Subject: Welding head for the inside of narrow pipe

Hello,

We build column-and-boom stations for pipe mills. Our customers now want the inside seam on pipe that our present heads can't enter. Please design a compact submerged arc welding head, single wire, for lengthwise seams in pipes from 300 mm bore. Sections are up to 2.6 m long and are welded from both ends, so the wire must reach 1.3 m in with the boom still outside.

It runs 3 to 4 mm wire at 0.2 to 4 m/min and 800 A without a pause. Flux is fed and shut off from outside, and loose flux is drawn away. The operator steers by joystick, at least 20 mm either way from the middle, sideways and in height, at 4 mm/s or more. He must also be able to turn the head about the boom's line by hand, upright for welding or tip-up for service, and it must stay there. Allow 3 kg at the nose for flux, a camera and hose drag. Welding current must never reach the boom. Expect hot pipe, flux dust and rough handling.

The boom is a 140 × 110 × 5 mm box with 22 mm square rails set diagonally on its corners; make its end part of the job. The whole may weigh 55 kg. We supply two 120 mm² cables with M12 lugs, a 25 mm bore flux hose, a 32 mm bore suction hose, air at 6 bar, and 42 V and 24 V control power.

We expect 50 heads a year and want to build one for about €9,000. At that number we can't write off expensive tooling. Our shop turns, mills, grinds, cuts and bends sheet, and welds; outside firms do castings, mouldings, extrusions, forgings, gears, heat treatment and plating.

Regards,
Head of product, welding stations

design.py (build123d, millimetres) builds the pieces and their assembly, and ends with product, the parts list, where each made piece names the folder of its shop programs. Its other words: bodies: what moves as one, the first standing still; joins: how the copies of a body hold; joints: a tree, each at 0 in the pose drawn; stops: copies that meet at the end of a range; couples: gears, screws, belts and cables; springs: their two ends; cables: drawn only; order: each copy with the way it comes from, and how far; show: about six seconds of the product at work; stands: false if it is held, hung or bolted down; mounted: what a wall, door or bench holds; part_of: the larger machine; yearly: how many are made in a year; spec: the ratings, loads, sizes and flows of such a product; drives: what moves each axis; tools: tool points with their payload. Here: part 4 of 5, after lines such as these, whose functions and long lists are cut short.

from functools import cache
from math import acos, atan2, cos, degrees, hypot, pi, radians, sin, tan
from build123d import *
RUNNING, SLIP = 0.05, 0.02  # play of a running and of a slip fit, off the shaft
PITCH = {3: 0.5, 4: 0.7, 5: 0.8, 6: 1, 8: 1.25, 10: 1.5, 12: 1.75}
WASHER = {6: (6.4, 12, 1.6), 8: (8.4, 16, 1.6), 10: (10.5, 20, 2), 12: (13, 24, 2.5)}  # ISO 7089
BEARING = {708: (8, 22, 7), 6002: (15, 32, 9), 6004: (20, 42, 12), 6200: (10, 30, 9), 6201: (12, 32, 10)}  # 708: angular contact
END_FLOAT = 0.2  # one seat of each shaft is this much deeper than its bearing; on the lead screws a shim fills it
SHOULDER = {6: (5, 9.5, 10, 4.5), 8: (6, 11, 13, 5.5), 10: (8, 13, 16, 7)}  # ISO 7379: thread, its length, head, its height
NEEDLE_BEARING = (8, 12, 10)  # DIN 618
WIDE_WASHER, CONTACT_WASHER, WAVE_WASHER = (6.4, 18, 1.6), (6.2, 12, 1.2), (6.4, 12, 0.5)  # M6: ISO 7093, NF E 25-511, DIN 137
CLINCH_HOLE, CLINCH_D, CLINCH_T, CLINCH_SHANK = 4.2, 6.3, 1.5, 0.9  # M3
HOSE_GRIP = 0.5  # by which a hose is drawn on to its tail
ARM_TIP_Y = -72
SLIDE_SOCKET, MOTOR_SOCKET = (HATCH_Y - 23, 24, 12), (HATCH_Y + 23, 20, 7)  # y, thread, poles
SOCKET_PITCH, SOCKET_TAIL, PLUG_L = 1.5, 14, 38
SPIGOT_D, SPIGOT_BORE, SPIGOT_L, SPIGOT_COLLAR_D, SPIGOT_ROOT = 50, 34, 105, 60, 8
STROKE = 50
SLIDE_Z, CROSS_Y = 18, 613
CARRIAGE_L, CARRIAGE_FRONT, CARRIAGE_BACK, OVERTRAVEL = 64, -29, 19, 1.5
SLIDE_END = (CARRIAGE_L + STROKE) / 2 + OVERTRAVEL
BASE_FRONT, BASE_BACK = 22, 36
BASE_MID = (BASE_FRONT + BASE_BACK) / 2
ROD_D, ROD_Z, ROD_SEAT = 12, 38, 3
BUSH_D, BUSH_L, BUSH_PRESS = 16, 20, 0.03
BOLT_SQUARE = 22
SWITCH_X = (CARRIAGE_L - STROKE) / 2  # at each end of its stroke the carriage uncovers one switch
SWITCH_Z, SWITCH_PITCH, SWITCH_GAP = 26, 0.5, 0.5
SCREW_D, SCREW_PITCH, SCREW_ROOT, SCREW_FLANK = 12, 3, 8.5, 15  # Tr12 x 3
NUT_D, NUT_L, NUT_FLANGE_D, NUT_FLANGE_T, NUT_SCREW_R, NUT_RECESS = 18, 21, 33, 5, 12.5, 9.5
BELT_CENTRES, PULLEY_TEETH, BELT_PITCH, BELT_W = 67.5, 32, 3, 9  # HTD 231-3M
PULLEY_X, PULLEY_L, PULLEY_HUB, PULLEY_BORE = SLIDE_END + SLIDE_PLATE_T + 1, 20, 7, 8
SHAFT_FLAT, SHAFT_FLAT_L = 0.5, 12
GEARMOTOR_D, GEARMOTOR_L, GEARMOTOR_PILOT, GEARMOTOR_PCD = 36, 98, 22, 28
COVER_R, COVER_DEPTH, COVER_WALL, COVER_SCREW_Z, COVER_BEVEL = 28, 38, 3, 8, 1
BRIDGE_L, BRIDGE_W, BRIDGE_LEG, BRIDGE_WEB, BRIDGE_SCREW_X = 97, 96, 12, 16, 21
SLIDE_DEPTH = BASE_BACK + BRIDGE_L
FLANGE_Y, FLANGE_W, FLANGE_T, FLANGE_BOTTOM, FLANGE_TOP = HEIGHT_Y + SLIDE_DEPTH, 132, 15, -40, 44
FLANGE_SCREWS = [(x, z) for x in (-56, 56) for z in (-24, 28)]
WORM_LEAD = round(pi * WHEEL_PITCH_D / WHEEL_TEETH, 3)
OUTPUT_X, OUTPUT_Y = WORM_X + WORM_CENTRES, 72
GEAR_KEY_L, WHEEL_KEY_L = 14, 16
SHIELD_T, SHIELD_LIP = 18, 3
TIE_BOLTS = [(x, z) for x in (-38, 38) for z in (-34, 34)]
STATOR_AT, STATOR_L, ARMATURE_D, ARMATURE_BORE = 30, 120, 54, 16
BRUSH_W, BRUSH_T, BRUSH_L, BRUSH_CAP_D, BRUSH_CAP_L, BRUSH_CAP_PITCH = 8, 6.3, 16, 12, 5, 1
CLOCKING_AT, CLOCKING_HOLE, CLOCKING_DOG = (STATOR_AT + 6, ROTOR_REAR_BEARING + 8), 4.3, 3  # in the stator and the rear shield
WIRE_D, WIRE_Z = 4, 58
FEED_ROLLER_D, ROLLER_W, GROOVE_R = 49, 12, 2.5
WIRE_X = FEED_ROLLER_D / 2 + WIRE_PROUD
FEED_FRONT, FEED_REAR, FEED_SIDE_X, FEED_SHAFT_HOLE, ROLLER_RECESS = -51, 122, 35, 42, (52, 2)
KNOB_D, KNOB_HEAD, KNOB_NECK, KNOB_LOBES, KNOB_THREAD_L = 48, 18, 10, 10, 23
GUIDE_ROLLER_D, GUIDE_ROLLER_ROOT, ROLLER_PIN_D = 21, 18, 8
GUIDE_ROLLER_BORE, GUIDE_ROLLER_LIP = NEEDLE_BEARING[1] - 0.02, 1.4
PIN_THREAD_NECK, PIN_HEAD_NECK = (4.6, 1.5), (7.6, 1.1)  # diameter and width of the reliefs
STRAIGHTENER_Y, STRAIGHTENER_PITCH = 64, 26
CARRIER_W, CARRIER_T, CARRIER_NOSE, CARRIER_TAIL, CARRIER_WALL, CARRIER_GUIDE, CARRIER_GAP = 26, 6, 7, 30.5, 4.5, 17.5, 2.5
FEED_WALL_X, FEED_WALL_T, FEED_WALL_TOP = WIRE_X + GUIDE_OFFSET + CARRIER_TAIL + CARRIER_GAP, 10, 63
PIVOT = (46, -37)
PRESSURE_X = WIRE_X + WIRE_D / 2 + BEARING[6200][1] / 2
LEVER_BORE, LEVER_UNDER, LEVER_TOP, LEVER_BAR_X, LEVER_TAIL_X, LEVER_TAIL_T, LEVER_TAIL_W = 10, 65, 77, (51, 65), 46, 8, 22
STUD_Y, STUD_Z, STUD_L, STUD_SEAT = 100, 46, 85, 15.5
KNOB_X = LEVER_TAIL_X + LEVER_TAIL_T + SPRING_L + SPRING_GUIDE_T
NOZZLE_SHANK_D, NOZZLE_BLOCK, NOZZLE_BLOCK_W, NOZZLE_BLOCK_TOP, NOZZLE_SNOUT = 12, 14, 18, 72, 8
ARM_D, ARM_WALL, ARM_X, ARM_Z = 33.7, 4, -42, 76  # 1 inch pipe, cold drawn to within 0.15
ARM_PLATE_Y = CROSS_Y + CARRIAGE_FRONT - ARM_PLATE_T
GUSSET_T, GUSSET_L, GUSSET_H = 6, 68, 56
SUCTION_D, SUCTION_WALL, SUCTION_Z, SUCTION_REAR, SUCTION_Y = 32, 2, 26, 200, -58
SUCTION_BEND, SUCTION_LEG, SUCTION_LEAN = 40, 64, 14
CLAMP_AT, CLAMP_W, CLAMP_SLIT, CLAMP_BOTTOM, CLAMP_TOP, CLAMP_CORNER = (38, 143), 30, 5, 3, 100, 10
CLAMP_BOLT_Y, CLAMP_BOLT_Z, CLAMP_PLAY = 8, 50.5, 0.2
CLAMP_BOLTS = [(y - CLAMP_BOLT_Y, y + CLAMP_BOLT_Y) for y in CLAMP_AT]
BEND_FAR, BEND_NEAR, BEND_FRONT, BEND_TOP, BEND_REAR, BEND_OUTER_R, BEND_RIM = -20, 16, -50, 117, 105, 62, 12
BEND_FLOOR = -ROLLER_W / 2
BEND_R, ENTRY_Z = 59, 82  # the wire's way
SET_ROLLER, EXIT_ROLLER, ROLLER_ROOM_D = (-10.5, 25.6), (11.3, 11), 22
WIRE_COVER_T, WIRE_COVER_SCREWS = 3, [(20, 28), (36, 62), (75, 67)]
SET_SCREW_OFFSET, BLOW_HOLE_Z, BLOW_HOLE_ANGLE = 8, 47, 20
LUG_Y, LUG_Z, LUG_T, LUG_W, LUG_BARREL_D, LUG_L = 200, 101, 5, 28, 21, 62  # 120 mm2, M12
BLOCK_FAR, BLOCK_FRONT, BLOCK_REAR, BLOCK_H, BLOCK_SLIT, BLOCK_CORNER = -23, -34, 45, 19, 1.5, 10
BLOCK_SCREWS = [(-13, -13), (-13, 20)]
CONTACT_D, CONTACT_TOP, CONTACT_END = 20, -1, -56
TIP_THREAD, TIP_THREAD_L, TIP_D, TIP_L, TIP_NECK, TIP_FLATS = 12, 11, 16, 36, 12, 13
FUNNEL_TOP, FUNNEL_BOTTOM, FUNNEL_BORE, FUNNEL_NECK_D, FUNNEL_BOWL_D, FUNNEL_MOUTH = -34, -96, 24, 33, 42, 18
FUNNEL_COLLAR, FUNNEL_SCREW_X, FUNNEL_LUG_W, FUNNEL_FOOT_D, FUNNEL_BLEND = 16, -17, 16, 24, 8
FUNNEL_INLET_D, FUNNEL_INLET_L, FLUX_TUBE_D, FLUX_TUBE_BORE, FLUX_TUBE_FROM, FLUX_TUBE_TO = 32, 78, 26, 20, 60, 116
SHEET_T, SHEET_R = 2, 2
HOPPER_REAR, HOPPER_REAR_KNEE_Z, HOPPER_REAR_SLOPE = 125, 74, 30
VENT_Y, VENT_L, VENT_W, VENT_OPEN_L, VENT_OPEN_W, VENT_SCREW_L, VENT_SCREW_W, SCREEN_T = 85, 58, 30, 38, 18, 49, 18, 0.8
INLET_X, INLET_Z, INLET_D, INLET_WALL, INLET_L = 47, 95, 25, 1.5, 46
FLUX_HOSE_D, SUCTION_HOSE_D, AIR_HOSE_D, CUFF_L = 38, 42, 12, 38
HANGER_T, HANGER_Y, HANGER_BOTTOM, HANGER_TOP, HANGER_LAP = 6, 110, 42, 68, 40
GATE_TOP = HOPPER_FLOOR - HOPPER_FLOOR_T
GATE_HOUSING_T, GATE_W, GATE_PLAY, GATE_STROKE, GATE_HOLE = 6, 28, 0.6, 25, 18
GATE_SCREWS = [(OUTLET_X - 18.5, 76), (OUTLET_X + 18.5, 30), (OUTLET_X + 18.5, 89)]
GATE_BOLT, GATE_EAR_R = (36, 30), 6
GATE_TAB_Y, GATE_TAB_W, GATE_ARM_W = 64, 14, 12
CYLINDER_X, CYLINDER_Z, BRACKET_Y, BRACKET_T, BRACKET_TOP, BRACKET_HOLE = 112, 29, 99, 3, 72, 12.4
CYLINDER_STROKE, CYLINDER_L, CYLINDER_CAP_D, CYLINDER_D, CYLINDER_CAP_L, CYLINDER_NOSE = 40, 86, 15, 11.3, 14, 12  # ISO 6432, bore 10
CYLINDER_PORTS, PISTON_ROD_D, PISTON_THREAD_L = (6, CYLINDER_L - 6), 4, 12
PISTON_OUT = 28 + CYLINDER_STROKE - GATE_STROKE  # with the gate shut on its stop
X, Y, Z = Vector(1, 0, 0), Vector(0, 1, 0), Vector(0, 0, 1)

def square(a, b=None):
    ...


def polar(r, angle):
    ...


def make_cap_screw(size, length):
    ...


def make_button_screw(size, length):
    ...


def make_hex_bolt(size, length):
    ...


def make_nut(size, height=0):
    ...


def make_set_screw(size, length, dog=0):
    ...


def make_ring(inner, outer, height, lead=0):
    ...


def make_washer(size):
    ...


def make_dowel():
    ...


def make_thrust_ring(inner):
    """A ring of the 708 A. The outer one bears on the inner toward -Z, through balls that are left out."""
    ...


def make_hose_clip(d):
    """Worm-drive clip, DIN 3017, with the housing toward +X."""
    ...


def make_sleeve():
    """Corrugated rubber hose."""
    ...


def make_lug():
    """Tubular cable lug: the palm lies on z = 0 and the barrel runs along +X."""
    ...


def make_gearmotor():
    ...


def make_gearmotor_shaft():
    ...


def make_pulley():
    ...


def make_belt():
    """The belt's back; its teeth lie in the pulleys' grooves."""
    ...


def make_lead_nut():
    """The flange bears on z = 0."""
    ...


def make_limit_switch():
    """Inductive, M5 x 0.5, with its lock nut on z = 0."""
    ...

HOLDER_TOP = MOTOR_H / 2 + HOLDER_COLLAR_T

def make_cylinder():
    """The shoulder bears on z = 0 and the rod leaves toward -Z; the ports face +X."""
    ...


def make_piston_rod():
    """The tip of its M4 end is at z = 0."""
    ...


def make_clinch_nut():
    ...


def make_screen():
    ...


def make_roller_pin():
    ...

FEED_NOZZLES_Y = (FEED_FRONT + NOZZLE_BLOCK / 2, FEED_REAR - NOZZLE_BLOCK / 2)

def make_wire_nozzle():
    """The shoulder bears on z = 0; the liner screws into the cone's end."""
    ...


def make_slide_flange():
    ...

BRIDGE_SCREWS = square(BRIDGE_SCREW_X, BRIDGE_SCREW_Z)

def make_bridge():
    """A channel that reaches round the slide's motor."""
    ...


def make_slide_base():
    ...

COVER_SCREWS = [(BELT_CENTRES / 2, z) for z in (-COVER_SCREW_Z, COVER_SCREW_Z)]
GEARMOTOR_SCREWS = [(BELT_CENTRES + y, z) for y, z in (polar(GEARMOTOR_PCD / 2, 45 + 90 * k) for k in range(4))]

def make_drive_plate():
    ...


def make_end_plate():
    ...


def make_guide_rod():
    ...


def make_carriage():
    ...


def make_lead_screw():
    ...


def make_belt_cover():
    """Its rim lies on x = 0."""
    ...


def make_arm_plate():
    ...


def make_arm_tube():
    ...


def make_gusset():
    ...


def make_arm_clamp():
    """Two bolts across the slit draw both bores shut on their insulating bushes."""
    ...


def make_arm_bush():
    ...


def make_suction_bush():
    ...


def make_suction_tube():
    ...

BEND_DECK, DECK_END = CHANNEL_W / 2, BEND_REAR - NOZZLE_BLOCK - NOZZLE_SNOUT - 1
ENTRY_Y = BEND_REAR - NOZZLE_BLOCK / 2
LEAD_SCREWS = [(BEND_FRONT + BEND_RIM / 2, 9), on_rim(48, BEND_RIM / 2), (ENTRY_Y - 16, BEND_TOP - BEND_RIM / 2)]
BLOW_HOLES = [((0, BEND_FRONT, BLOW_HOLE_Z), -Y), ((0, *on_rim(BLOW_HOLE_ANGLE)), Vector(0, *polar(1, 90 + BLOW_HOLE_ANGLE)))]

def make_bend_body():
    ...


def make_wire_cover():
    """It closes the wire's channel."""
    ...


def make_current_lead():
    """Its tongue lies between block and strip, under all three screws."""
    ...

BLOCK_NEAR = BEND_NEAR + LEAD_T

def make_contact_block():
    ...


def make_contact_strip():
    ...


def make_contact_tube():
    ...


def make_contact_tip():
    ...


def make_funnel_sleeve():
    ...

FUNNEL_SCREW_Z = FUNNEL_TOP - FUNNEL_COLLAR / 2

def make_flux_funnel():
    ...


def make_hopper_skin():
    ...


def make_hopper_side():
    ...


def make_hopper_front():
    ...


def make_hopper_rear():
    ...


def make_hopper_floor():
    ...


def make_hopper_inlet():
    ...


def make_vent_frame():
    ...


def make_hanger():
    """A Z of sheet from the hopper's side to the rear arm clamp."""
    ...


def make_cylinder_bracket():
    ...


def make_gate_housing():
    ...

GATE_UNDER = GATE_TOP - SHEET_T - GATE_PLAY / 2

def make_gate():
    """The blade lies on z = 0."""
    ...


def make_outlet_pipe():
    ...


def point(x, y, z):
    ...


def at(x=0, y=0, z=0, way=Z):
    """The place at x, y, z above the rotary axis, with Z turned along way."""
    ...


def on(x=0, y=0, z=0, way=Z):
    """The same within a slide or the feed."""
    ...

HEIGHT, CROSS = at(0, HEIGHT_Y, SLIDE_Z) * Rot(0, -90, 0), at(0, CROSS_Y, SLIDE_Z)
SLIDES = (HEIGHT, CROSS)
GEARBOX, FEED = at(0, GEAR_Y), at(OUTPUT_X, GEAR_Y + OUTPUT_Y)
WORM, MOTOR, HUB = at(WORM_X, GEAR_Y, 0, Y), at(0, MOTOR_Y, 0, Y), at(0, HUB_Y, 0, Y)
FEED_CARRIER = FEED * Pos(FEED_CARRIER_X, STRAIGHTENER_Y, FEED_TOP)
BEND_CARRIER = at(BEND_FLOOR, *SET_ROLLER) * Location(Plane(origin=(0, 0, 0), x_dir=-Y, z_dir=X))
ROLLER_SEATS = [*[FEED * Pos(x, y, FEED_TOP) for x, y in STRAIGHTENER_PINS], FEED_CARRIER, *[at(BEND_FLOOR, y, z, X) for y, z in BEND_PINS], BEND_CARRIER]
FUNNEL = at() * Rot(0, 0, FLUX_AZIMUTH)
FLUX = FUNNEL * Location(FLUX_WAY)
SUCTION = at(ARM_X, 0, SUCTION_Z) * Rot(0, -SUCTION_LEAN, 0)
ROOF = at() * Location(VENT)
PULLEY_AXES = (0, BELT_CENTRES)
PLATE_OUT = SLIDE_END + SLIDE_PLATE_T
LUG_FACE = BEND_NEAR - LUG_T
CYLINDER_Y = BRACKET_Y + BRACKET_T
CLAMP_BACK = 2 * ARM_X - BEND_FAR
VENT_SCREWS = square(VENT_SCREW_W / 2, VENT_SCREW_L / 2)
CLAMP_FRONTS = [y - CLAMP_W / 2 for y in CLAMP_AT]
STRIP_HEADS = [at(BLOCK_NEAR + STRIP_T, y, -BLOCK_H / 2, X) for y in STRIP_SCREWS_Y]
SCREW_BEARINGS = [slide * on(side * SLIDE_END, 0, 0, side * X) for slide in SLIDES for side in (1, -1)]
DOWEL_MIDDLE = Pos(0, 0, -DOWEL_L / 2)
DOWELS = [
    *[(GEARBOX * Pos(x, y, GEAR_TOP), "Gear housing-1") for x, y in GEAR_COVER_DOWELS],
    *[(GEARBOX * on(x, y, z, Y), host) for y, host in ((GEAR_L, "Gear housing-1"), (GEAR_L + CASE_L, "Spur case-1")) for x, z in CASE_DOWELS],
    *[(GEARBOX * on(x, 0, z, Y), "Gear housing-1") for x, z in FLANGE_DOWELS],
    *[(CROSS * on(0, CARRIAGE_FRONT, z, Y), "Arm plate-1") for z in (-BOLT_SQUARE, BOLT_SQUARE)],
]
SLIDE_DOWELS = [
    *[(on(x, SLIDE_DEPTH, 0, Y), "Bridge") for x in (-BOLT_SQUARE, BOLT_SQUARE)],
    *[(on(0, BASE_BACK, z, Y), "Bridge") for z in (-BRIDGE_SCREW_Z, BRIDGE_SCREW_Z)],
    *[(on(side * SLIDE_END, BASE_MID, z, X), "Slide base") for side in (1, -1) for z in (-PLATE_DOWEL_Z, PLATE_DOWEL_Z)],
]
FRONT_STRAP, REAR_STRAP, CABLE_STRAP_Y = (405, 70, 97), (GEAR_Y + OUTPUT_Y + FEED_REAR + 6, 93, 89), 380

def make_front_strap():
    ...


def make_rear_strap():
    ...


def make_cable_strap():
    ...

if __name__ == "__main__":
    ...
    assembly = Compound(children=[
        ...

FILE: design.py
        *[place * on(0, 0, ROLLER_W - 0.1 - GUIDE_ROLLER_LIP, -Z) * make_ring(*NEEDLE_BEARING, 0.3) for place in ROLLER_SEATS],  # Needle bearing
        *[place * make_roller_pin() for place in ROLLER_SEATS],  # Roller pin
        FEED_CARRIER * on(CARRIER_TAIL + 25, 0, ROLLER_W / 2 - 1, X) * make_hex_bolt(6, 25),  # Straightener screw-1
        FEED * on(FEED_WALL_X + FEED_WALL_T, STRAIGHTENER_Y, WIRE_Z - 1, X) * make_nut(6),  # Lock nut-1
        *[place * make_wire_nozzle() for place in (FEED * on(WIRE_X, FEED_FRONT, WIRE_Z, -Y), FEED * on(WIRE_X, FEED_REAR, WIRE_Z, Y), at(0, BEND_REAR, ENTRY_Z, Y))],  # Wire nozzle
        *[FEED * Pos(WIRE_X, y, WIRE_Z + (NOZZLE_SHANK_D - RUNNING) / 2 + 8) * make_set_screw(5, 8) for y in FEED_NOZZLES_Y],  # Nozzle screw
        # slides: height first, then cross
        at(0, FLANGE_Y) * make_slide_flange(),  # Slide flange-1
        *[at(x, FLANGE_Y, z, -Y) * make_cap_screw(8, 30) for x, z in FLANGE_SCREWS],  # Flange screw
        *[slide * make_bridge() for slide in SLIDES],  # Bridge
        *[slide * on(x, SLIDE_DEPTH - BRIDGE_WEB, z, -Y) * make_cap_screw(10, 30) for slide in SLIDES for x, z in square(BOLT_SQUARE)],  # Bridge bolt
        *[slide * place * DOWEL_MIDDLE * make_dowel() for slide in SLIDES for place, _ in SLIDE_DOWELS],  # Slide dowel
        *[slide * make_slide_base() for slide in SLIDES],  # Slide base
        *[slide * on(x, BASE_FRONT + 6.5, z, -Y) * make_cap_screw(6, 20) for slide in SLIDES for x, z in BRIDGE_SCREWS],  # Base screw
        *[slide * on(x, BASE_BACK, SWITCH_Z, Y) * make_limit_switch() for slide in SLIDES for x in (SWITCH_X, -SWITCH_X)],  # Limit switch
        *[slide * Pos(SLIDE_END, 0, 0) * make_drive_plate() for slide in SLIDES],  # Drive plate
        *[slide * Rot(0, 180, 0) * Pos(SLIDE_END, 0, 0) * make_end_plate() for slide in SLIDES],  # End plate
        *[slide * on(side * PLATE_OUT, BASE_MID, z, side * X) * make_button_screw(6, 25) for slide in SLIDES for side in (1, -1) for z in (-ROD_Z, ROD_Z)],  # Plate screw
        *[slide * on(side * PLATE_OUT, 0, z, side * X) * make_button_screw(6, 20) for slide in SLIDES for side in (1, -1) for z in (-ROD_Z, ROD_Z)],  # Rod screw
        *[slide * on(0, 0, z, X) * make_guide_rod() for slide in SLIDES for z in (-ROD_Z, ROD_Z)],  # Guide rod
        *[slide * make_carriage() for slide in SLIDES],  # Carriage
        *[slide * on(side * CARRIAGE_L / 2, 0, z, -side * X) * make_ring(ROD_D + RUNNING, BUSH_D + BUSH_PRESS, BUSH_L, 0.3) for slide in SLIDES for side in (1, -1) for z in (-ROD_Z, ROD_Z)],  # Carriage bush
        *[slide * on(NUT_RECESS - CARRIAGE_L / 2, 0, 0, X) * make_lead_nut() for slide in SLIDES],  # Lead nut
        *[slide * on(NUT_RECESS - CARRIAGE_L / 2 - NUT_FLANGE_T, y, 0, -X) * make_cap_screw(4, 12) for slide in SLIDES for y in (-NUT_SCREW_R, NUT_SCREW_R)],  # Nut screw
        *[slide * on(way=X) * make_lead_screw() for slide in SLIDES],  # Lead screw
        *[place * make_thrust_ring(True) for place in SCREW_BEARINGS],  # Inner ring 708
        *[place * make_thrust_ring(False) for place in SCREW_BEARINGS],  # Outer ring 708
        *[place * Pos(0, 0, BEARING[708][2]) * make_ring(16, BEARING[708][1], END_FLOAT) for place in SCREW_BEARINGS[::2]],  # Bearing shim
        *[slide * on(SLIDE_END, BELT_CENTRES, 0, X) * make_gearmotor() for slide in SLIDES],  # Gearmotor
        *[slide * on(SLIDE_END, BELT_CENTRES, 0, X) * make_gearmotor_shaft() for slide in SLIDES],  # Gearmotor shaft
        *[slide * on(PLATE_OUT - 6, y, z, X) * make_cap_screw(3, 12) for slide in SLIDES for y, z in GEARMOTOR_SCREWS],  # Gearmotor screw
        *[slide * on(PULLEY_X, y, 0, X) * make_pulley() for slide in SLIDES for y in PULLEY_AXES],  # Pulley
        *[slide * on(PULLEY_X + PULLEY_L - PULLEY_HUB / 2, y, SHAFT_FLAT - PULLEY_BORE / 2 - 6, -Z) * make_set_screw(4, 6) for slide in SLIDES for y in PULLEY_AXES],  # Pulley screw
        *[slide * Pos(PULLEY_X + (PULLEY_L - PULLEY_HUB) / 2, 0, 0) * make_belt() for slide in SLIDES],  # Belt
        *[slide * Pos(PLATE_OUT, 0, 0) * make_belt_cover() for slide in SLIDES],  # Belt cover
        *[slide * on(PLATE_OUT + COVER_DEPTH, y, z, X) * make_cap_screw(4, 45) for slide in SLIDES for y, z in COVER_SCREWS],  # Belt cover screw
        # arm
        at(0, ARM_PLATE_Y) * make_arm_plate(),  # Arm plate-1
        at(ARM_X, ARM_TIP_Y, ARM_Z, Y) * make_arm_tube(),  # Arm tube-1
        at(ARM_X - GUSSET_T / 2, ARM_PLATE_Y, ARM_Z - ARM_D / 2) * Location(Plane(origin=(0, 0, 0), x_dir=-Y, z_dir=X)) * make_gusset(),  # Gusset-1
        *[at(x, ARM_PLATE_Y, SLIDE_Z + z, -Y) * make_washer(10) for x, z in square(BOLT_SQUARE)],  # Arm washer
        *[at(x, ARM_PLATE_Y - WASHER[10][2], SLIDE_Z + z, -Y) * make_hex_bolt(10, 30) for x, z in square(BOLT_SQUARE)],  # Arm bolt
        *[at(ARM_X, y) * make_arm_clamp() for y in CLAMP_AT],  # Arm clamp
        *[at(ARM_X, y, ARM_Z, Y) * Rot(0, 0, 90) * make_arm_bush() for y in CLAMP_FRONTS],  # Arm bush
        *[at(ARM_X, y, SUCTION_Z, Y) * Rot(0, 0, -90) * make_suction_bush() for y in CLAMP_FRONTS],  # Suction bush

        *[at(CLAMP_BACK, y, CLAMP_BOLT_Z, -X) * make_washer(6) for pair in CLAMP_BOLTS for y in pair],  # Clamp washer
        *[at(CLAMP_BACK - WASHER[6][2], y, CLAMP_BOLT_Z, -X) * make_cap_screw(6, 55) for y in CLAMP_BOLTS[0]],  # Front clamp bolt
        *[at(CLAMP_BACK - WASHER[6][2], y, CLAMP_BOLT_Z, -X) * make_cap_screw(6, 60) for y in CLAMP_BOLTS[1]],  # Rear clamp bolt
        *[at(BEND_FAR + HANGER_T, y, CLAMP_BOLT_Z, X) * make_nut(6) for y in CLAMP_BOLTS[1]],  # Clamp nut
        SUCTION * make_suction_tube(),  # Suction tube-1
        SUCTION * on(0, SUCTION_Y, -SUCTION_BEND, -Z) * make_sleeve(),  # Suction sleeve-1
        at(ARM_X, SUCTION_REAR + 2 - CUFF_L, SUCTION_Z, Y) * make_ring(SUCTION_D - HOSE_GRIP, SUCTION_HOSE_D, CUFF_L),  # Suction hose end-1
        at(ARM_X, SUCTION_REAR - 25, SUCTION_Z, Y) * Rot(0, 0, 90) * make_hose_clip(SUCTION_HOSE_D),  # Suction clip-1
        # roller bend and contact
        at() * make_bend_body(),  # Bend body-1
        at(BEND_DECK) * make_wire_cover(),  # Wire cover-1
        *[at(BEND_DECK + WIRE_COVER_T, y, z, X) * make_button_screw(4, 8) for y, z in WIRE_COVER_SCREWS],  # Wire cover screw
        *[BEND_CARRIER * on(CARRIER_TAIL + 30, side * SET_SCREW_OFFSET, -BEND_FLOOR, X) * make_set_screw(6, 30) for side in (-1, 1)],  # Bend set screw
        *[at(0, BEND_FRONT, SET_ROLLER[1] + side * SET_SCREW_OFFSET, -Y) * make_nut(6) for side in (1, -1)],  # Lock nut
        *[at(*spot, way) * make_button_screw(5, 10) for spot, way in BLOW_HOLES],  # Blanking screw
        at(0, ENTRY_Y, ENTRY_Z + (NOZZLE_SHANK_D - RUNNING) / 2 + 30) * make_cap_screw(6, 30),  # Entry screw-1
        at(BEND_NEAR) * make_current_lead(),  # Current lead-1
        *[at(BLOCK_NEAR, y, z, X) * make_button_screw(4, 12) for y, z in LEAD_SCREWS],  # Bar screw
        *[at(LUG_FACE, LUG_Y, LUG_Z) * Location(Plane(origin=(0, 0, 0), x_dir=Y, z_dir=side * X)) * make_lug() for side in (1, -1)],  # Cable lug
        *[at(x, LUG_Y, LUG_Z, way) * make_washer(12) for x, way in ((BLOCK_NEAR, X), (LUG_FACE - LUG_T, -X))],  # Lug washer
        at(BLOCK_NEAR + WASHER[12][2], LUG_Y, LUG_Z, X) * make_hex_bolt(12, 35),  # Lug bolt-1
        at(LUG_FACE - LUG_T - WASHER[12][2], LUG_Y, LUG_Z, -X) * make_nut(12),  # Lug nut-1
        at() * make_contact_block(),  # Contact block-1
        *[at(x, y, 6 - BLOCK_H, -Z) * make_cap_screw(5, 20) for x, y in BLOCK_SCREWS],  # Block screw
        at(BLOCK_NEAR) * make_contact_strip(),  # Contact strip-1
        *[place * make_ring(*CONTACT_WASHER) for place in STRIP_HEADS],  # Contact washer
        *[place * Pos(0, 0, CONTACT_WASHER[2]) * make_button_screw(6, 45) for place in STRIP_HEADS[::2]],  # Contact clamp screw
        STRIP_HEADS[1] * Pos(0, 0, CONTACT_WASHER[2]) * make_button_screw(6, 20),  # Strip screw-1
        at(0, 0, CONTACT_END) * make_contact_tube(),  # Contact tube-1
        at(0, 0, CONTACT_END) * make_contact_tip(),  # Contact tip-1
        # flux
        FUNNEL * Pos(0, 0, FUNNEL_TOP) * Rot(0, 0, 180) * make_funnel_sleeve(),  # Funnel sleeve-1
        FUNNEL * make_flux_funnel(),  # Flux funnel-1
        FUNNEL * on(FUNNEL_SCREW_X, 2 - FUNNEL_LUG_W / 2, FUNNEL_SCREW_Z, -Y) * make_cap_screw(5, 14),  # Funnel screw-1
        FLUX * Pos(0, 0, FLUX_TUBE_FROM) * make_ring(FLUX_TUBE_BORE - HOSE_GRIP, FLUX_TUBE_D, FLUX_TUBE_TO - FLUX_TUBE_FROM),  # Flux tube-1
        FLUX * Pos(0, 0, FLUX_TUBE_TO - 12) * make_hose_clip(FLUX_TUBE_D),  # Tube clip-1
        FLUX * Pos(0, 0, FLUX_TUBE_TO) * make_outlet_pipe(),  # Outlet pipe-1
        at(0, 0, GATE_TOP) * make_gate_housing(),  # Gate housing-1
        *[at(x, y, GATE_TOP - GATE_HOUSING_T, -Z) * make_button_screw(4, 10) for x, y in GATE_SCREWS],  # Gate screw
        at(*GATE_BOLT, GATE_TOP - GATE_HOUSING_T, -Z) * make_hex_bolt(4, 10),  # Gate bolt-1
        at(0, 0, GATE_UNDER) * make_gate(),  # Gate-1
        at(0, 0, GATE_TOP) * make_hopper_floor(),  # Hopper floor-1
        at() * make_hopper_skin(),  # Hopper skin-1
        at() * make_hopper_side(),  # Hopper side-1
        at() * make_hopper_front(),  # Hopper front-1
        at() * make_hopper_rear(),  # Hopper rear-1
        at(INLET_X, HOPPER_REAR, INLET_Z, Y) * make_hopper_inlet(),  # Hopper inlet-1
        at() * make_hanger(),  # Hanger-1
        at(0, BRACKET_Y) * make_cylinder_bracket(),  # Cylinder bracket-1
        ROOF * make_screen(),  # Vent screen-1
        ROOF * Pos(0, 0, SCREEN_T) * make_vent_frame(),  # Vent frame-1
        *[ROOF * Pos(x, y, SCREEN_T + SHEET_T) * make_button_screw(3, 8) for x, y in VENT_SCREWS],  # Vent screw
        *[ROOF * on(x, y, -SHEET_T, -Z) * make_clinch_nut() for x, y in VENT_SCREWS],  # Vent nut
        at(INLET_X, HOPPER_REAR + 4, INLET_Z, Y) * make_ring(INLET_D - HOSE_GRIP, FLUX_HOSE_D, INLET_L - 2),  # Flux hose end-1
        at(INLET_X, HOPPER_REAR + 7, INLET_Z, Y) * Rot(0, 0, 90) * make_hose_clip(FLUX_HOSE_D),  # Flux clip-1
        at(CYLINDER_X, CYLINDER_Y, CYLINDER_Z, Y) * Rot(0, 0, -90) * make_cylinder(),  # Cylinder-1
        at(CYLINDER_X, CYLINDER_Y - PISTON_OUT, CYLINDER_Z, Y) * make_piston_rod(),  # Piston rod-1
        at(CYLINDER_X, BRACKET_Y, CYLINDER_Z, -Y) * make_nut(12, 6),  # Cylinder nut-1
        *[at(CYLINDER_X, y, CYLINDER_Z, way) * make_nut(4) for y, way in ((GATE_TAB_Y + SHEET_T, Y), (GATE_TAB_Y, -Y))],  # Rod nut
        at(0, FRONT_STRAP[0]) * make_front_strap(),  # Front strap-1
        at(0, REAR_STRAP[0]) * make_rear_strap(),  # Rear strap-1
        at(0, CABLE_STRAP_Y) * make_cable_strap(),  # Cable strap-1
    ])


# ---------------------------------------------------------------- product

def copies(name, first, last=None):
    """copies("Pin", 3) is Pin-1 to Pin-3; copies("Pin", 2, 3) is Pin-2 and Pin-3."""
    return [f"{name}-{k}" for k in (range(first, last + 1) if last else range(1, first + 1))]


def of_slide(k, name, count=1):
    """The copies of a piece in slide k: 1 is the height slide, 2 the cross slide."""
    return copies(name, (k - 1) * count + 1, k * count)


def made(name, material, finish, **more):
    return {name: {"folder": name.lower().replace(" ", "_"), "material": material, "finish": finish, **more}}


def bought(name, what, finish=None, grams=None, **more):
    return {name: {"bought": what, **({"finish": finish} if finish else {}), **({"grams": grams} if grams else {}), **more}}


def thread(d, start, end, male=True, pitch=None):
    return {"male": male, "d": d, "pitch": pitch or PITCH[d], "from": list(start), "to": list(end)}


def axial(d, start, end, male=True, pitch=None):
    return thread(d, (0, 0, start), (0, 0, end), male, pitch)


def spot(place):
    return [round(v, 3) for v in place.position]


def way_of(place, way=Z):
    return [round(v, 4) for v in (place * Pos(way)).position - place.position]


def put(names, way=None, travel=60, **more):
    return {"put": [names] if isinstance(names, str) else names, **({"from": list(way), "travel": travel} if way else {}), **more}


def group(name, *steps):
    return {"group": name, "steps": list(steps)}


def rings(number, k):
    return [f"Inner ring {number}-{k}", f"Outer ring {number}-{k}"]


def cable(d, finish, *through):
    """Each point is a body, x, y, z, and the way on if that isn't toward the boom."""
    return {"d": d, "finish": finish, "through": [[body, point(x, y, z), list(way[0] if way else Y)] for body, x, y, z, *way in through]}


STEEL, ALUMINIUM, STAINLESS, LAMINATE, BRASS, CASE_STEEL = "mild steel S235", "aluminium 6061-T6", "stainless steel 304", "phenolic laminate", "brass C360", "case-hardening steel 16MnCr5"
BLACK, ARM_PAINT, BROWN = "black anodised", "#26334a paint", "#8a5a3c plastic"

pieces = {
    **made("Boom tube", STEEL, "#74747c paint"),
    **made("Boom rail", STEEL, "#9aa6b8 paint"),
    **made("Boom plate", STEEL, "#4a4e58 paint"),
    **made("Hatch", STEEL, "#74747c paint"),
    **made("Insulating disc", LAMINATE, "#7d726a plastic"),
    **made("Hub bush", LAMINATE, BROWN),
    **made("Hub insulator", LAMINATE, BROWN),
    **made("Hub ring", STEEL, "zinc steel"),
    **made("Clamp hub", STEEL, "zinc steel"),
    **made("Spigot", STEEL, "zinc steel"),
    **made("Motor plate", STEEL, "zinc steel"),
    **made("Motor housing", "aluminium 6063-T6", "aluminium"),
    **made("Front shield", ALUMINIUM, "aluminium", threads=[thread(8, (x, SHIELD_T, z), (x, 0, z), False) for x, z in TIE_BOLTS]),
    **made("Rear shield", ALUMINIUM, "aluminium"),
    **made("Rotor shaft", "alloy steel 42CrMo4", "steel"),
    **made("Pulse board", "FR4", "green plastic"),
    **made("Gear housing", "aluminium A356", "aluminium"),
    **made("Gear cover", ALUMINIUM, "aluminium"),
    **made("Spur case", ALUMINIUM, "aluminium"),
    **made("Worm", CASE_STEEL, "steel"),
    **made("Spur gear", "steel C45", "steel"),
    **made("Gear spacer", "free-cutting steel 11SMnPb30", "steel"),
    **made("Output shaft", "alloy steel 42CrMo4", "steel"),
    **made("Feed insulator", LAMINATE, BROWN),
    **made("Feed body", ALUMINIUM, "aluminium", threads=[thread(8, (FEED_SIDE_X, STUD_Y, STUD_Z), (FEED_SIDE_X - STUD_SEAT, STUD_Y, STUD_Z), False)]),
    **made("Feed bush", LAMINATE, BROWN),
    **made("Feed dowel", LAMINATE, BROWN),
    **made("Roller hub", LAMINATE, BROWN),
    **made("Roller cap", LAMINATE, "black plastic"),
    **made("Feed roller", "tool steel O1", "steel"),
    **made("Guide roller", "bearing steel 100Cr6", "steel"),
    **made("Roller carrier", STEEL, "zinc steel"),
    **made("Pressure lever", STEEL, "zinc steel"),
    **made("Pressure spring", "spring steel", "blackened steel"),
    **made("Spring guide", BRASS, "brass"),
    **made("Wire nozzle", BRASS, "nickel"),
    **made("Slide flange", ALUMINIUM, BLACK),
    **made("Bridge", ALUMINIUM, BLACK),
    **made("Slide base", ALUMINIUM, BLACK),
    **made("Drive plate", ALUMINIUM, BLACK),
    **made("End plate", ALUMINIUM, BLACK),
    **made("Carriage", ALUMINIUM, BLACK),
    **made("Belt cover", ALUMINIUM, BLACK),
    **made("Guide rod", "hardened shaft steel", "chrome"),
    **made("Lead screw", "steel C45", "steel"),
    **made("Arm plate", STEEL, ARM_PAINT),
    **made("Arm tube", STEEL, ARM_PAINT),
    **made("Gusset", STEEL, ARM_PAINT),
    **made("Arm clamp", ALUMINIUM, "aluminium"),
    **made("Arm bush", LAMINATE, BROWN),
    **made("Suction bush", LAMINATE, BROWN),
    **made("Suction tube", STAINLESS, "stainless steel"),
    **made("Bend body", STEEL, "zinc steel"),
    **made("Wire cover", STAINLESS, "stainless steel"),
    **made("Current lead", "copper", "#2a303c paint"),
    **made("Contact block", BRASS, "brass"),
    **made("Contact strip", BRASS, "brass"),
    **made("Contact tube", "copper", "copper", threads=[axial(TIP_THREAD, 0, TIP_THREAD_L + 3, False)]),
    **made("Contact tip", "copper", "copper", threads=[axial(TIP_THREAD, 3, TIP_THREAD_L)]),  # chromium copper
    **made("Funnel sleeve", LAMINATE, "#c07a50 plastic"),
    **made("Flux funnel", "aluminium A356", "white paint"),
    **made("Outlet pipe", STEEL, "blackened steel"),
    **made("Gate housing", STEEL, "blackened steel"),
    **made("Gate", STAINLESS, "stainless steel"),
    **made("Hopper floor", STAINLESS, "stainless steel"),
    **made("Hopper skin", STAINLESS, "stainless steel"),
    **made("Hopper side", STAINLESS, "stainless steel"),
    **made("Hopper front", STAINLESS, "stainless steel"),
    **made("Hopper rear", STAINLESS, "stainless steel"),
    **made("Hopper inlet", STAINLESS, "stainless steel"),
    **made("Hanger", STAINLESS, "stainless steel"),
    **made("Cylinder bracket", STAINLESS, "stainless steel"),
    **made("Vent frame", STAINLESS, "stainless steel"),
    **made("Roller pin", CASE_STEEL, "blackened steel", threads=[axial(6, -PIN_THREAD_NECK[1], -SHOULDER[ROLLER_PIN_D][1])]),

    **bought("Stator", "permanent-magnet DC motor kit 42 V 150 W 4000 rpm, frameless", "steel", 1550),
    **bought("Armature", "permanent-magnet DC motor kit 42 V 150 W 4000 rpm, frameless", "copper", 1600),
    **bought("Brush holder", "cartridge brush holder 16 for a brush 6.3 x 8, with solder tag, 42 V 10 A", "black plastic", 12,
             threads=[axial(BRUSH_CAP_D, HOLDER_TOP, HOLDER_TOP - BRUSH_CAP_L - 2, False, BRUSH_CAP_PITCH)]),
    **bought("Brush", "carbon brush 6.3 x 8 x 16 with shunt and spring, 42 V 10 A", "dark grey plastic", 3),
    **bought("Brush cap", "brush cap M12 x 1", "black plastic", 2, material="bakelite", threads=[axial(BRUSH_CAP_D, 0, -BRUSH_CAP_L, pitch=BRUSH_CAP_PITCH)]),
    **bought("Worm wheel", "throated worm wheel, module 1.5, 52 teeth, single start, right hand, CuSn12, bore 20 with keyway", "bronze", material="phosphor bronze"),
    **bought("Pulse magnet", "ferrite ring magnet 20 x 8 x 6, 12 poles", "dark grey plastic", 8),
    **bought("Board spacer", "spacer 6 x 3.2 x 10", "white plastic", 0.3, material="PA6"),
    **bought("Regulator", "voltage regulator 78M15, 24 V to 15 V, DPAK", "black plastic", 0.3),
    **bought("Gearmotor", "DC motor 24 V 30 W with gearhead 51:1, 105 rpm, 1.8 N m", "black paint", 380,
             threads=[thread(3, (*polar(GEARMOTOR_PCD / 2, 45 + 90 * k), 0), (*polar(GEARMOTOR_PCD / 2, 45 + 90 * k), -8), False) for k in range(4)]),
    **bought("Gearmotor shaft", "DC motor 24 V 30 W with gearhead 51:1, 105 rpm, 1.8 N m", "steel", 18),
    **bought("Cylinder", "double-acting air cylinder, ISO 6432, bore 10, stroke 40, 6 bar, with hose tails", "stainless steel", 75,
          threads=[axial(12, 0, -CYLINDER_NOSE, pitch=1.25)]),
    **bought("Piston rod", "double-acting air cylinder, ISO 6432, bore 10, stroke 40, 6 bar, with hose tails", "chrome", 9, threads=[axial(PISTON_ROD_D, 0, PISTON_THREAD_L)]),
    **bought("Limit switch", "inductive switch M5 x 0.5, 24 V, range 2.5, on when covered, with lock nut", "stainless steel", 5,
          threads=[axial(5, 0, CARRIAGE_BACK + SWITCH_GAP - BASE_BACK, pitch=SWITCH_PITCH)]),
    **bought("Junction box", "six-way junction box with keyed M8 plugs, 10 poles to its trunk, 30 V 4 A, IP67", "black plastic", 110),
    **{name: piece for socket, plug, (_, d, poles), rating in (("Socket", "Slide plug", SLIDE_SOCKET, "30 V 5 A"), ("Motor socket", "Motor plug", MOTOR_SOCKET, "60 V 13 A"))
       for name, piece in {
           **bought(socket, f"keyed round bulkhead socket M{d} x 1.5, {poles} poles, {rating}, IP67", "black plastic", 30, threads=[axial(d, 0, -SOCKET_TAIL, pitch=SOCKET_PITCH)]),
           **bought(plug, f"keyed round cable plug M{d} x 1.5, {poles} poles, {rating}, with cable clamp", "black plastic", 25, threads=[axial(d, 0, -7, False, SOCKET_PITCH)])}.items()},
    **bought("Pulley", "timing pulley HTD 32-3M-09, bore 8", "aluminium", 27,
          threads=[thread(4, (10, 0, PULLEY_L - PULLEY_HUB / 2), (4, 0, PULLEY_L - PULLEY_HUB / 2), False)]),
    **bought("Belt", "timing belt HTD 231-3M-09", "black rubber", 5, material="rubber CR"),
    **bought("Lead nut", "flanged bronze nut Tr12 x 3", "bronze", 54, material="phosphor bronze"),
    **bought("Carriage bush", "sintered bronze bush 12 x 16 x 20", "bronze", 12, material="sintered bronze"),
    **bought("Shaft seal", "shaft seal DIN 3760 20 x 35 x 7", "black rubber", 7, material="rubber NBR"),
    **bought("Knob", "lobed knob 48 with M8 insert", "#e3c419 plastic", 45, material="PA6", threads=[axial(8, 0, KNOB_THREAD_L, False)]),
    **bought("Cable lug", "tubular copper cable lug 120 mm2, M12", "copper", 90, material="copper"),
    **bought("Suction sleeve", "corrugated heat-resistant suction hose 31 x 42", "#2c384c rubber", 60, material="rubber EPDM"),
    **bought("Suction hose end", "end of the suction hose 32 x 42", "#222a36 rubber", 27, material="rubber NR"),
    **bought("Flux hose end", "end of the antistatic flux hose 25 x 38", "#23262e rubber", 34, material="rubber NR"),
    **bought("Flux tube", "silicone hose 20 x 26", "clear", 14, material="silicone"),
    **bought("Suction clip", f"worm-drive hose clip DIN 3017 for {SUCTION_HOSE_D}", "zinc steel", 18),
    **bought("Flux clip", f"worm-drive hose clip DIN 3017 for {FLUX_HOSE_D}", "zinc steel", 18),
    **bought("Tube clip", f"worm-drive hose clip DIN 3017 for {FLUX_TUBE_D}", "zinc steel", 18),
    **bought("Vent screen", "sintered bronze filter sheet 0.8", "#b9a68c paint", 8, material="sintered bronze"),
    **bought("Vent nut", "self-clinching nut M3 of hardened stainless steel, for stainless sheet", "stainless steel", 0.3, threads=[axial(3, CLINCH_T, -CLINCH_SHANK, False)]),
    **bought("Front strap", "hose strap 12 wide with buckle", "#23262e plastic", 9, material="PA6", flexible=True),
    **bought("Rear strap", "hose strap 12 wide with buckle, short", "#23262e plastic", 6, material="PA6", flexible=True),
    **bought("Cable strap", "cable strap 12 wide with buckle", "#23262e plastic", 6, material="PA6", flexible=True),
    **bought("Needle bearing", "drawn cup needle bearing HK0810-2RS, 8 x 12 x 10, sealed and greased", "steel", 3),
    **bought("Carrier screw", "shoulder screw ISO 7379 6 x 8, hardened and ground", "blackened steel", 6, threads=[axial(5, 0, -SHOULDER[6][1])]),
    **bought("Carrier shim", "shim ring DIN 988 6 x 12 x 1.2", "steel", 1),
    **bought("Bearing shim", "shim ring DIN 988 16 x 22 x 0.2, picked to take out the end play", "steel", 0.3),
    **bought("Feed washer", "large washer ISO 7093 M6", "zinc steel", 3),
    **bought("Contact washer", "conical contact spring washer NF E 25-511 M6", "zinc steel", 1),
    **bought("Clocking screw", "dog-point set screw ISO 4028 M6 x 10", "zinc steel", 1.5, threads=[axial(6, 0, CLOCKING_DOG - 10)]),
    **bought("Lever pivot", "shoulder screw ISO 7379 10 x 25, hardened and ground", "blackened steel", 29, threads=[axial(8, 0, -SHOULDER[10][1])]),
    **bought("Pressure pin", "shoulder screw ISO 7379 10 x 10, hardened and ground", "blackened steel", 20, threads=[axial(8, 0, -SHOULDER[10][1])]),
    **bought("Pressure shim", "shim ring DIN 988 10 x 16 x 1", "steel", 1),
    **bought("Trunk grommet", "push-in rubber grommet for a hole of 13 and a cable of 7", "black rubber", 1, material="rubber CR"),
    **bought("Motor grommet", "push-in rubber grommet for a hole of 10.5 and a cable of 6", "black rubber", 1, material="rubber CR"),
    **bought("Lead clip", "cushioned P-clip 13 x 10 for M4", "zinc steel", 6),
    **bought("Keeper screw", "dog-point set screw ISO 4028 M8 x 16", "zinc steel", 5, threads=[axial(8, 0, -12)]),
    **bought("End washer", "shaft end washer 4.3 x 18 x 2", "zinc steel", 4),
    **bought("Gear key", f"parallel key DIN 6885 A 4 x 4 x {GEAR_KEY_L}", "steel"),
    **bought("Wheel key", f"parallel key DIN 6885 A 6 x 6 x {WHEEL_KEY_L}", "steel"),
    **{f"{ring} ring {number}": {"bought": f"BEARING {number}"} for number in BEARING if number != 708 for ring in ("Inner", "Outer")},
    **bought("Inner ring 708", "angular contact ball bearing 708 A, 8 x 22 x 7, 30 degrees", "steel", 4),
    **bought("Outer ring 708", "angular contact ball bearing 708 A, 8 x 22 x 7, 30 degrees", "steel", 8),
    **{name: {"bought": what, "finish": "zinc steel"} for name, what in {
        "Earth washer": "ISO7089 M8", "Earth bolt": "ISO4017 M8x12", "Hatch screw": "ISO7380 M5x10", "Wire cover screw": "ISO7380 M4x8",
        "Hub bolt": "ISO4762 M10x60", "Hub clamp screw": "ISO4762 M6x25", "Box screw": "ISO4762 M4x10",
        "Tie rod": "ROD M8x260", "Tie nut": "ISO4032 M8", "Board screw": "ISO4762 M3x20",
        "Gear cover screw": "ISO4762 M5x14", "Case screw": "ISO4762 M6x90", "End screw": "ISO4762 M4x12", "Dowel": "ISO2338 5x12",
        "Slide dowel": "ISO2338 5x12", "Feed screw": "ISO4762 M6x30", "Spring stud": "ROD M8x85",
        "Carrier washer": "DIN137 M6", "Straightener screw": "ISO4017 M6x25", "Lock nut": "ISO4032 M6",
        "Nozzle screw": "ISO4026 M5x8", "Flange screw": "ISO4762 M8x30", "Bridge bolt": "ISO4762 M10x30", "Base screw": "ISO4762 M6x20",
        "Plate screw": "ISO7380 M6x25", "Rod screw": "ISO7380 M6x20", "Nut screw": "ISO4762 M4x12", "Gearmotor screw": "ISO4762 M3x12",
        "Pulley screw": "ISO4026 M4x6", "Belt cover screw": "ISO4762 M4x45", "Arm washer": "ISO7089 M10", "Arm bolt": "ISO4017 M10x30",
        "Clamp washer": "ISO7089 M6", "Front clamp bolt": "ISO4762 M6x55", "Rear clamp bolt": "ISO4762 M6x60", "Clamp nut": "ISO4032 M6",
        "Bend set screw": "ISO4026 M6x30", "Blanking screw": "ISO7380 M5x10", "Entry screw": "ISO4762 M6x30", "Bar screw": "ISO7380 M4x12",
        "Lug washer": "ISO7089 M12", "Lug bolt": "ISO4017 M12x35", "Lug nut": "ISO4032 M12", "Block screw": "ISO4762 M5x20",
        "Contact clamp screw": "ISO7380 M6x45", "Strip screw": "ISO7380 M6x20", "Funnel screw": "ISO4762 M5x14", "Gate screw": "ISO7380 M4x10",
        "Vent screw": "ISO7380 M3x8", "Cylinder nut": "ISO4035 M12x1.25", "Rod nut": "ISO4032 M4",
        "Gate bolt": "ISO4017 M4x10", "Clip screw": "ISO4762 M4x10"}.items()},
}


def slide_frame(k):
    counts = {"Bridge": 1, "Bridge bolt": 4, "Slide dowel": 8, "Slide base": 1, "Base screw": 4, "Limit switch": 2, "Drive plate": 1, "End plate": 1, "Plate screw": 4, "Rod screw": 4,
              "Guide rod": 2, "Outer ring 708": 2, "Bearing shim": 1, "Gearmotor": 1, "Gearmotor screw": 4, "Belt": 1, "Belt cover": 1, "Belt cover screw": 2}
    return [copy for name, count in counts.items() for copy in of_slide(k, name, count)]


def slide_carriage(k):
    return [f"Carriage-{k}", f"Lead nut-{k}", *of_slide(k, "Carriage bush", 4), *of_slide(k, "Nut screw", 2)]


def carrier(k):
    """1 is the straightener's, 2 the bend's."""
    return [f"{name}-{k}" for name in ("Roller carrier", "Carrier shim", "Carrier washer", "Carrier screw")]


SLIDE_NAMES = {1: "height", 2: "cross"}
ROLLERS = range(1, len(ROLLER_SEATS) + 1)
HOPPER = ["Hopper floor-1", "Hopper skin-1", "Hopper side-1", "Hopper front-1", "Hopper rear-1", "Hopper inlet-1", "Hanger-1", "Cylinder bracket-1"]

bodies = {
    "boom": ["Boom tube-1", *copies("Boom rail", 4), "Boom plate-1", "Earth washer-1", "Earth bolt-1", "Hatch-1", *copies("Hatch screw", 4), "Socket-1",
             "Motor socket-1", "Slide plug-1", "Motor plug-1", "Insulating disc-1", "Clamp hub-1", *copies("Hub bush", 4), "Hub insulator-1", "Hub ring-1",
             *copies("Hub bolt", 4), *copies("Hub clamp screw", 3), "Keeper screw-1"],
    "head": ["Spigot-1", "Motor plate-1", "Junction box-1", *copies("Box screw", 2), "Motor housing-1", "Front shield-1", "Rear shield-1", *copies("Tie rod", 4),
             *copies("Tie nut", 4), "Stator-1", *copies("Shaft seal", 2), *copies("Outer ring 6004", 2), *copies("Outer ring 6201", 3), "Outer ring 6002-1",
             *copies("Clocking screw", 2), *copies("Brush holder", 2), *copies("Brush", 2), *copies("Brush cap", 2),
             *copies("Board spacer", 2), "Pulse board-1", "Regulator-1", *copies("Board screw", 2), "Gear housing-1",
             "Gear cover-1", *copies("Gear cover screw", 4), "Spur case-1", *copies("Case screw", 4), *copies("Dowel", 8), "Feed insulator-1", "Feed body-1",
             *copies("Feed dowel", 2), *copies("Feed bush", 4), *copies("Feed washer", 4), *copies("Feed screw", 4), "Lever pivot-1", "Spring stud-1", "Pressure spring-1",
             *carrier(1), *copies("Roller pin", 3), "Straightener screw-1", "Lock nut-1", *copies("Wire nozzle", 2),
             *copies("Nozzle screw", 2), "Slide flange-1", *copies("Flange screw", 4), *slide_frame(1), "Rear strap-1",
             *copies("Trunk grommet", 2), "Motor grommet-1", *copies("Lead clip", 2), *copies("Clip screw", 2)],
    "rotor": ["Rotor shaft-1", "Armature-1", "Inner ring 6004-1", "Inner ring 6201-1", "Pulse magnet-1"],
    "worm": ["Worm-1", *copies("Inner ring 6201", 2, 3), "Gear spacer-1", "Gear key-1", "Spur gear-1", "End washer-1", "End screw-1"],
    "feed roller": ["Output shaft-1", "Wheel key-1", "Worm wheel-1", "Inner ring 6002-1", "Inner ring 6004-2", "Roller hub-1",
                    "Feed roller-1", "Roller cap-1", "Knob-1"],
    "lever": ["Pressure lever-1", "Pressure pin-1", "Pressure shim-1", "Inner ring 6200-1"],
    "pressure roller": ["Outer ring 6200-1"],
    "pressure knob": ["Knob-2", "Spring guide-1"],  # the guide follows the knob without turning
    "lift": [*slide_carriage(1), *slide_frame(2)],
    "arm": [*slide_carriage(2), *copies("Dowel", 9, 10), "Arm plate-1", "Arm tube-1", "Gusset-1", *copies("Arm washer", 4), *copies("Arm bolt", 4),
            *copies("Arm clamp", 2), *copies("Clamp washer", 4), *copies("Front clamp bolt", 2), *copies("Rear clamp bolt", 2), *copies("Clamp nut", 2),
            "Suction tube-1", "Suction sleeve-1", "Suction hose end-1", "Suction clip-1", "Bend body-1", *carrier(2),
            *copies("Arm bush", 2), *copies("Suction bush", 2), "Wire cover-1", *copies("Wire cover screw", 3), *copies("Contact washer", 3), "Gate bolt-1",
            *copies("Roller pin", 4, ROLLERS[-1]), *copies("Bend set screw", 2), *copies("Lock nut", 2, 3), *copies("Blanking screw", 2), "Wire nozzle-3",
            "Entry screw-1", "Current lead-1", *copies("Bar screw", 3), *copies("Cable lug", 2), *copies("Lug washer", 2), "Lug bolt-1", "Lug nut-1",
            "Contact block-1", *copies("Block screw", 2), "Contact strip-1", *copies("Contact clamp screw", 2), "Strip screw-1", "Contact tube-1",
            "Contact tip-1", "Funnel sleeve-1", "Flux funnel-1", "Funnel screw-1", "Flux tube-1", "Tube clip-1", "Outlet pipe-1", "Gate housing-1",
            *copies("Gate screw", 3), *HOPPER, "Vent screen-1", "Vent frame-1", *copies("Vent screw", 4), "Flux hose end-1", "Flux clip-1", "Cylinder-1",
            "Cylinder nut-1", "Front strap-1", "Cable strap-1",
            *copies("Vent nut", 4)],
    "gate": ["Gate-1", "Piston rod-1", *copies("Rod nut", 2)],
    **{f"{name} screw": [f"Lead screw-{k}", *of_slide(k, "Inner ring 708", 2), f"Pulley-{2 * k - 1}", f"Pulley screw-{2 * k - 1}"] for k, name in SLIDE_NAMES.items()},
    **{f"{name} motor": [f"Gearmotor shaft-{k}", f"Pulley-{2 * k}", f"Pulley screw-{2 * k}"] for k, name in SLIDE_NAMES.items()},
    **{f"roller {k}": [f"Guide roller-{k}", f"Needle bearing-{k}"] for k in ROLLERS},
}

# Every screw, stud and nut that is not a setting is locked with medium threadlocker, which also seals the holes into the gearbox.
# The gear cover, spur case and front shield are bedded on flange sealant. Gears, lead screws and the spigot run in grease.
# Over laminate the torque is limited: hub bolts 25 N m, arm clamp bolts 8 N m, feed screws 4 N m.
joins = [
    # MAG fillet welds
    *[[rail, "Boom tube-1", "weld"] for rail in copies("Boom rail", 4)], ["Boom plate-1", "Boom tube-1", "weld"], ["Spigot-1", "Motor plate-1", "weld"],
    ["Arm tube-1", "Arm plate-1", "weld"], ["Gusset-1", "Arm plate-1", "weld"], ["Gusset-1", "Arm tube-1", "weld"],
    # TIG welds
    *[[f"Hopper {a}-1", f"Hopper {b}-1", "weld"] for a, b in (("side", "floor"), ("skin", "floor"), ("skin", "side"), ("front", "skin"), ("front", "side"), ("front", "floor"),
                                                            ("rear", "skin"), ("rear", "side"), ("rear", "floor"), ("inlet", "rear"))],
    ["Hanger-1", "Hopper side-1", "weld"], ["Cylinder bracket-1", "Hopper skin-1", "weld"], ["Outlet pipe-1", "Gate housing-1", "weld"],
    ["Stator-1", "Motor housing-1", "glue"], ["Pulse magnet-1", "Rotor shaft-1", "glue"], ["Armature-1", "Rotor shaft-1", "glue"],
    ["Regulator-1", "Pulse board-1", "glue"],  # soldered
    ["Shaft seal-1", "Front shield-1", "press"], ["Shaft seal-2", "Gear cover-1", "press"],
    *[[f"Inner ring {ring}", shaft, "press"] for ring, shaft in (("6004-1", "Rotor shaft-1"), ("6201-1", "Rotor shaft-1"), ("6201-3", "Worm-1"),
                                                               ("6002-1", "Output shaft-1"), ("6004-2", "Output shaft-1"))],
    *[[holder, "Motor housing-1", "press"] for holder in copies("Brush holder", 2)],
    *[[f"Needle bearing-{k}", f"Guide roller-{k}", "press"] for k in ROLLERS],
    *[[ring, f"Lead screw-{k}", "press"] for k in SLIDE_NAMES for ring in of_slide(k, "Inner ring 708", 2)],
    *[[bush, f"Carriage-{k}", "press"] for k in SLIDE_NAMES for bush in of_slide(k, "Carriage bush", 4)],
    ["Contact block-1", "Contact tube-1", "clamp"], ["Flux funnel-1", "Funnel sleeve-1", "clamp"], ["Funnel sleeve-1", "Contact tube-1", "clamp"],
    *[join for k in (1, 2) for tube in ("Arm", "Suction") for join in ([f"Arm clamp-{k}", f"{tube} bush-{k}", "clamp"], [f"{tube} bush-{k}", f"{tube} tube-1", "clamp"])],
    ["Suction sleeve-1", "Suction tube-1", "press"],
    *[join for clip, hose, tail in (("Suction clip-1", "Suction hose end-1", "Suction tube-1"), ("Flux clip-1", "Flux hose end-1", "Hopper inlet-1"),
                                    ("Tube clip-1", "Flux tube-1", "Outlet pipe-1"))
      for join in ([clip, hose, "clamp"], [hose, tail, "press"])],
    *[[f"Dowel-{n}", host, "press"] for n, (_, host) in enumerate(DOWELS, 1)],
    *[[dowel, f"{host}-{k}", "press"] for k in SLIDE_NAMES for dowel, (_, host) in zip(of_slide(k, "Slide dowel", 8), SLIDE_DOWELS)],
    *[[nut, "Hopper skin-1", "press"] for nut in copies("Vent nut", 4)],
    ["Trunk grommet-1", "Motor plate-1", "press"], ["Trunk grommet-2", "Spigot-1", "press"], ["Motor grommet-1", "Rear shield-1", "press"],
    ["Front strap-1", "Arm tube-1", "tie"], ["Cable strap-1", "Arm tube-1", "tie"], ["Rear strap-1", "Wire nozzle-2", "tie"],  # buckled
]


def hinge(name, on_body, moves, place, way=Z, **more):
    return {"name": name, "type": "hinge", "on": on_body, "moves": moves, "at": spot(place), "axis": way_of(place, way), **more}


def slide(name, on_body, moves, place, way, ends):
    return {"name": name, "type": "slide", "on": on_body, "moves": moves, "at": spot(place), "axis": way_of(place, way), "range": list(ends)}


def lever_angle(centres):
    """At the pivot, between the feed roller and a pressure roller that stands so far from it."""
    arm, base = hypot(PRESSURE_X - PIVOT[0], PIVOT[1]), hypot(*PIVOT)
    return degrees(acos((arm ** 2 + base ** 2 - centres ** 2) / (2 * arm * base)))


# with no wire the rollers meet after 2.5 mm; wire of 3 on its own roller takes 0.5
LEVER_SHUT = round(lever_angle(PRESSURE_X) - lever_angle((FEED_ROLLER_D + BEARING[6200][1]) / 2), 2)
KNOB_TIGHT = round(360 * (FEED_SIDE_X - STUD_SEAT + STUD_L - KNOB_X - KNOB_THREAD_L) / PITCH[8])
CARRIERS = {1: "head", 2: "lift"}

joints = [
    # it has no stop; the hoses are let out of their straps on the boom, which gives half a turn each way
    hinge("rotary", "boom", "head", HUB * Pos(0, 0, SPIGOT_L / 2), range=[-180, 180], holds_by=["Clamp hub-1", "Spigot-1"]),
    slide("height", "head", "lift", HEIGHT, X, (-STROKE / 2, STROKE / 2)),
    slide("cross", "lift", "arm", CROSS, X, (-STROKE / 2, STROKE / 2)),
    slide("flux gate", "arm", "gate", at(CYLINDER_X, CYLINDER_Y, CYLINDER_Z), -Y, (0, GATE_STROKE)),
    hinge("wire feed", "head", "feed roller", FEED, -Z),
    hinge("worm", "head", "worm", WORM * Pos(0, 0, OUTPUT_Y)),
    hinge("rotor", "head", "rotor", MOTOR * Pos(0, 0, STATOR_L)),
    hinge("pressure lever", "head", "lever", FEED * Pos(*PIVOT, LEVER_UNDER), range=[0, LEVER_SHUT], holds_by="load"),
    {**hinge("pressure knob", "head", "pressure knob", FEED * Pos(KNOB_X, STUD_Y, STUD_Z), X, range=[KNOB_TIGHT, 3240], holds_by=["Knob-2", "Spring stud-1"]),
     "type": "screw", "pitch": PITCH[8]},  # the knob screws right off; the range ends where the spring is nearly slack
    hinge("pressure roller", "lever", "pressure roller", FEED * Pos(PRESSURE_X, 0, WIRE_Z)),
    *[hinge(f"{name} {what}", CARRIERS[k], f"{name} {what}", SLIDES[k - 1] * Pos(SLIDE_END, y, 0), X) for k, name in SLIDE_NAMES.items()
      for what, y in zip(("screw", "motor"), PULLEY_AXES)],
    *[hinge(f"roller {k}", "head" if k <= 3 else "arm", f"roller {k}", ROLLER_SEATS[k - 1] * Pos(0, 0, ROLLER_W / 2)) for k in ROLLERS],
]

def slide_steps(k):
    place = SLIDES[k - 1]
    front, belt_end, idle_end, side = list(-Y), way_of(place, X), way_of(place, -X), way_of(place, -Z)
    dowels, bushes = of_slide(k, "Slide dowel", 8), of_slide(k, "Carriage bush", 4)
    plate_screws, rod_screws = of_slide(k, "Plate screw", 4), of_slide(k, "Rod screw", 4)
    return [
        group(f"bridge {k}", put(f"Bridge-{k}"), put(dowels[:2], Y, 20), put(dowels[2:4], front, 20)), put(f"@bridge {k}", front),
        put(of_slide(k, "Bridge bolt", 4), front, 120),
        group(f"base {k}", put(f"Slide base-{k}"), put(of_slide(k, "Limit switch", 2), Y, 30), put(dowels[4:6], belt_end, 20), put(dowels[6:], idle_end, 20)),
        put(f"@base {k}", front), put(of_slide(k, "Base screw", 4), front, 40),
        group(f"drive plate {k}", put(f"Drive plate-{k}"), put(f"Bearing shim-{k}", idle_end, 20)),
        put(f"@drive plate {k}", belt_end, 40), put(plate_screws[:2], belt_end, 30),
        group(f"carriage {k}", put(f"Carriage-{k}"), put(bushes[:2], belt_end, 30), put(bushes[2:], idle_end, 30), put(f"Lead nut-{k}", idle_end, 40),
              put(of_slide(k, "Nut screw", 2), idle_end, 30), put(f"Lead screw-{k}", belt_end, 100, lead=SCREW_PITCH, at=spot(place)),
              put(rings(708, 2 * k - 1), belt_end, 50), put(rings(708, 2 * k), idle_end, 20), put(of_slide(k, "Guide rod", 2), belt_end, 100)),
        put(f"@carriage {k}", idle_end, 170), put(rod_screws[:2], belt_end, 30),
        put(f"End plate-{k}", idle_end, 40), put(plate_screws[2:] + rod_screws[2:], idle_end, 30),
        put([f"Gearmotor-{k}", f"Gearmotor shaft-{k}"], idle_end, 170), put(of_slide(k, "Gearmotor screw", 4), belt_end, 30),
        put(of_slide(k, "Pulley", 2), belt_end, 30), put(of_slide(k, "Pulley screw", 2), side, 20),
        put(f"Belt-{k}", in_place="wound"),  # it goes on with both pulleys
        put(f"Belt cover-{k}", belt_end, 50), put(of_slide(k, "Belt cover screw", 2), belt_end),
    ]


def roller_steps(numbers, way):
    """Each roller gets its bearing, and goes on to its seat."""
    return [step for k in numbers for step in (group(f"guide roller {k}", put(f"Guide roller-{k}"), put(f"Needle bearing-{k}", -way, 20)), put(f"@guide roller {k}", way, 40))]


FLUX_DOWN, ROOF_UP = way_of(FLUX, -Z), way_of(ROOF)

order = [
    put("Boom tube-1"), put(["Boom rail-1", "Boom rail-2"], -X, 40), put(["Boom rail-3", "Boom rail-4"], X, 40), put("Boom plate-1", -Y, 40),
    put("Earth washer-1", X, 20), put("Earth bolt-1", X, 30), put("Insulating disc-1", -Y, 30), put("Clamp hub-1", -Y, 30), put(copies("Hub bush", 4), -Y, 130),
    put("Hub insulator-1", -Y, 120), put("Hub ring-1", -Y, 120), put(copies("Hub bolt", 4), -Y, 160),
    group(
        "head",
        # gearbox
        put("Gear housing-1"), put(copies("Dowel", 2), Z, 30), put(copies("Dowel", 3, 4), Y, 20), put(copies("Dowel", 7, 8), -Y, 20), put(rings(6201, 2), Y, 150),
        group("output", put("Output shaft-1"), put("Wheel key-1", X, 20), put("Worm wheel-1", Z, 120), put(rings(6004, 2), Z, 100), put(rings(6002, 1), -Z, 20)),
        put("@output", Z, 90), group("worm", put("Worm-1"), put(rings(6201, 3), Y)), put("@worm", Y, 140, lead=WORM_LEAD, at=spot(WORM)),
        group("gear cover", put("Gear cover-1"), put("Shaft seal-2", -Z, 30)),
        put("@gear cover", Z, 100), put(copies("Gear cover screw", 4), Z, 30), put("Gear spacer-1", Y), put("Gear key-1", X, 20), put("Spur case-1", Y, 70),
        put("Spur gear-1", Y), put("End washer-1", Y, 30), put("End screw-1", Y, 40), put(copies("Dowel", 5, 6), Y, 20),
        # motor
        group("front shield", put("Front shield-1"), put("Shaft seal-1", Y, 30)),
        put("@front shield", Y, 30), put(copies("Case screw", 4), Y, 100),
        group("rotor", put("Rotor shaft-1"), put(rings(6004, 1), -Y, 70), put("Armature-1", Y, 190), put(rings(6201, 1), Y, 30)),
        put("@rotor", Y, 70),
        group("field", put("Motor housing-1"), put("Stator-1", -Y, 150), put("Clocking screw-1", -Z, 20), put("Brush holder-1", Z, 40), put("Brush holder-2", -Z, 40)),
        put("@field", Y, 210),
        group("rear shield", put("Rear shield-1"), put("Motor grommet-1", Y, 30)),
        put("@rear shield", Y, 100), put("Clocking screw-2", -Z, 20),
        *[put(f"{name}-{k}", way, 40) for k, way in ((1, Z), (2, -Z)) for name in ("Brush", "Brush cap")],
        put("Pulse magnet-1", Y), put(copies("Board spacer", 2), Y),         group("pulse board", put("Pulse board-1"), put("Regulator-1", Y, 20)), put("@pulse board", Y), put(copies("Board screw", 2), Y),
        group("motor plate", put("Motor plate-1"), put("Spigot-1", Y, 20), put("Junction box-1", -Y, 20), put(copies("Box screw", 2), -Y, 30),
              put("Trunk grommet-1", Y, 20), put("Trunk grommet-2", -X, 20)),
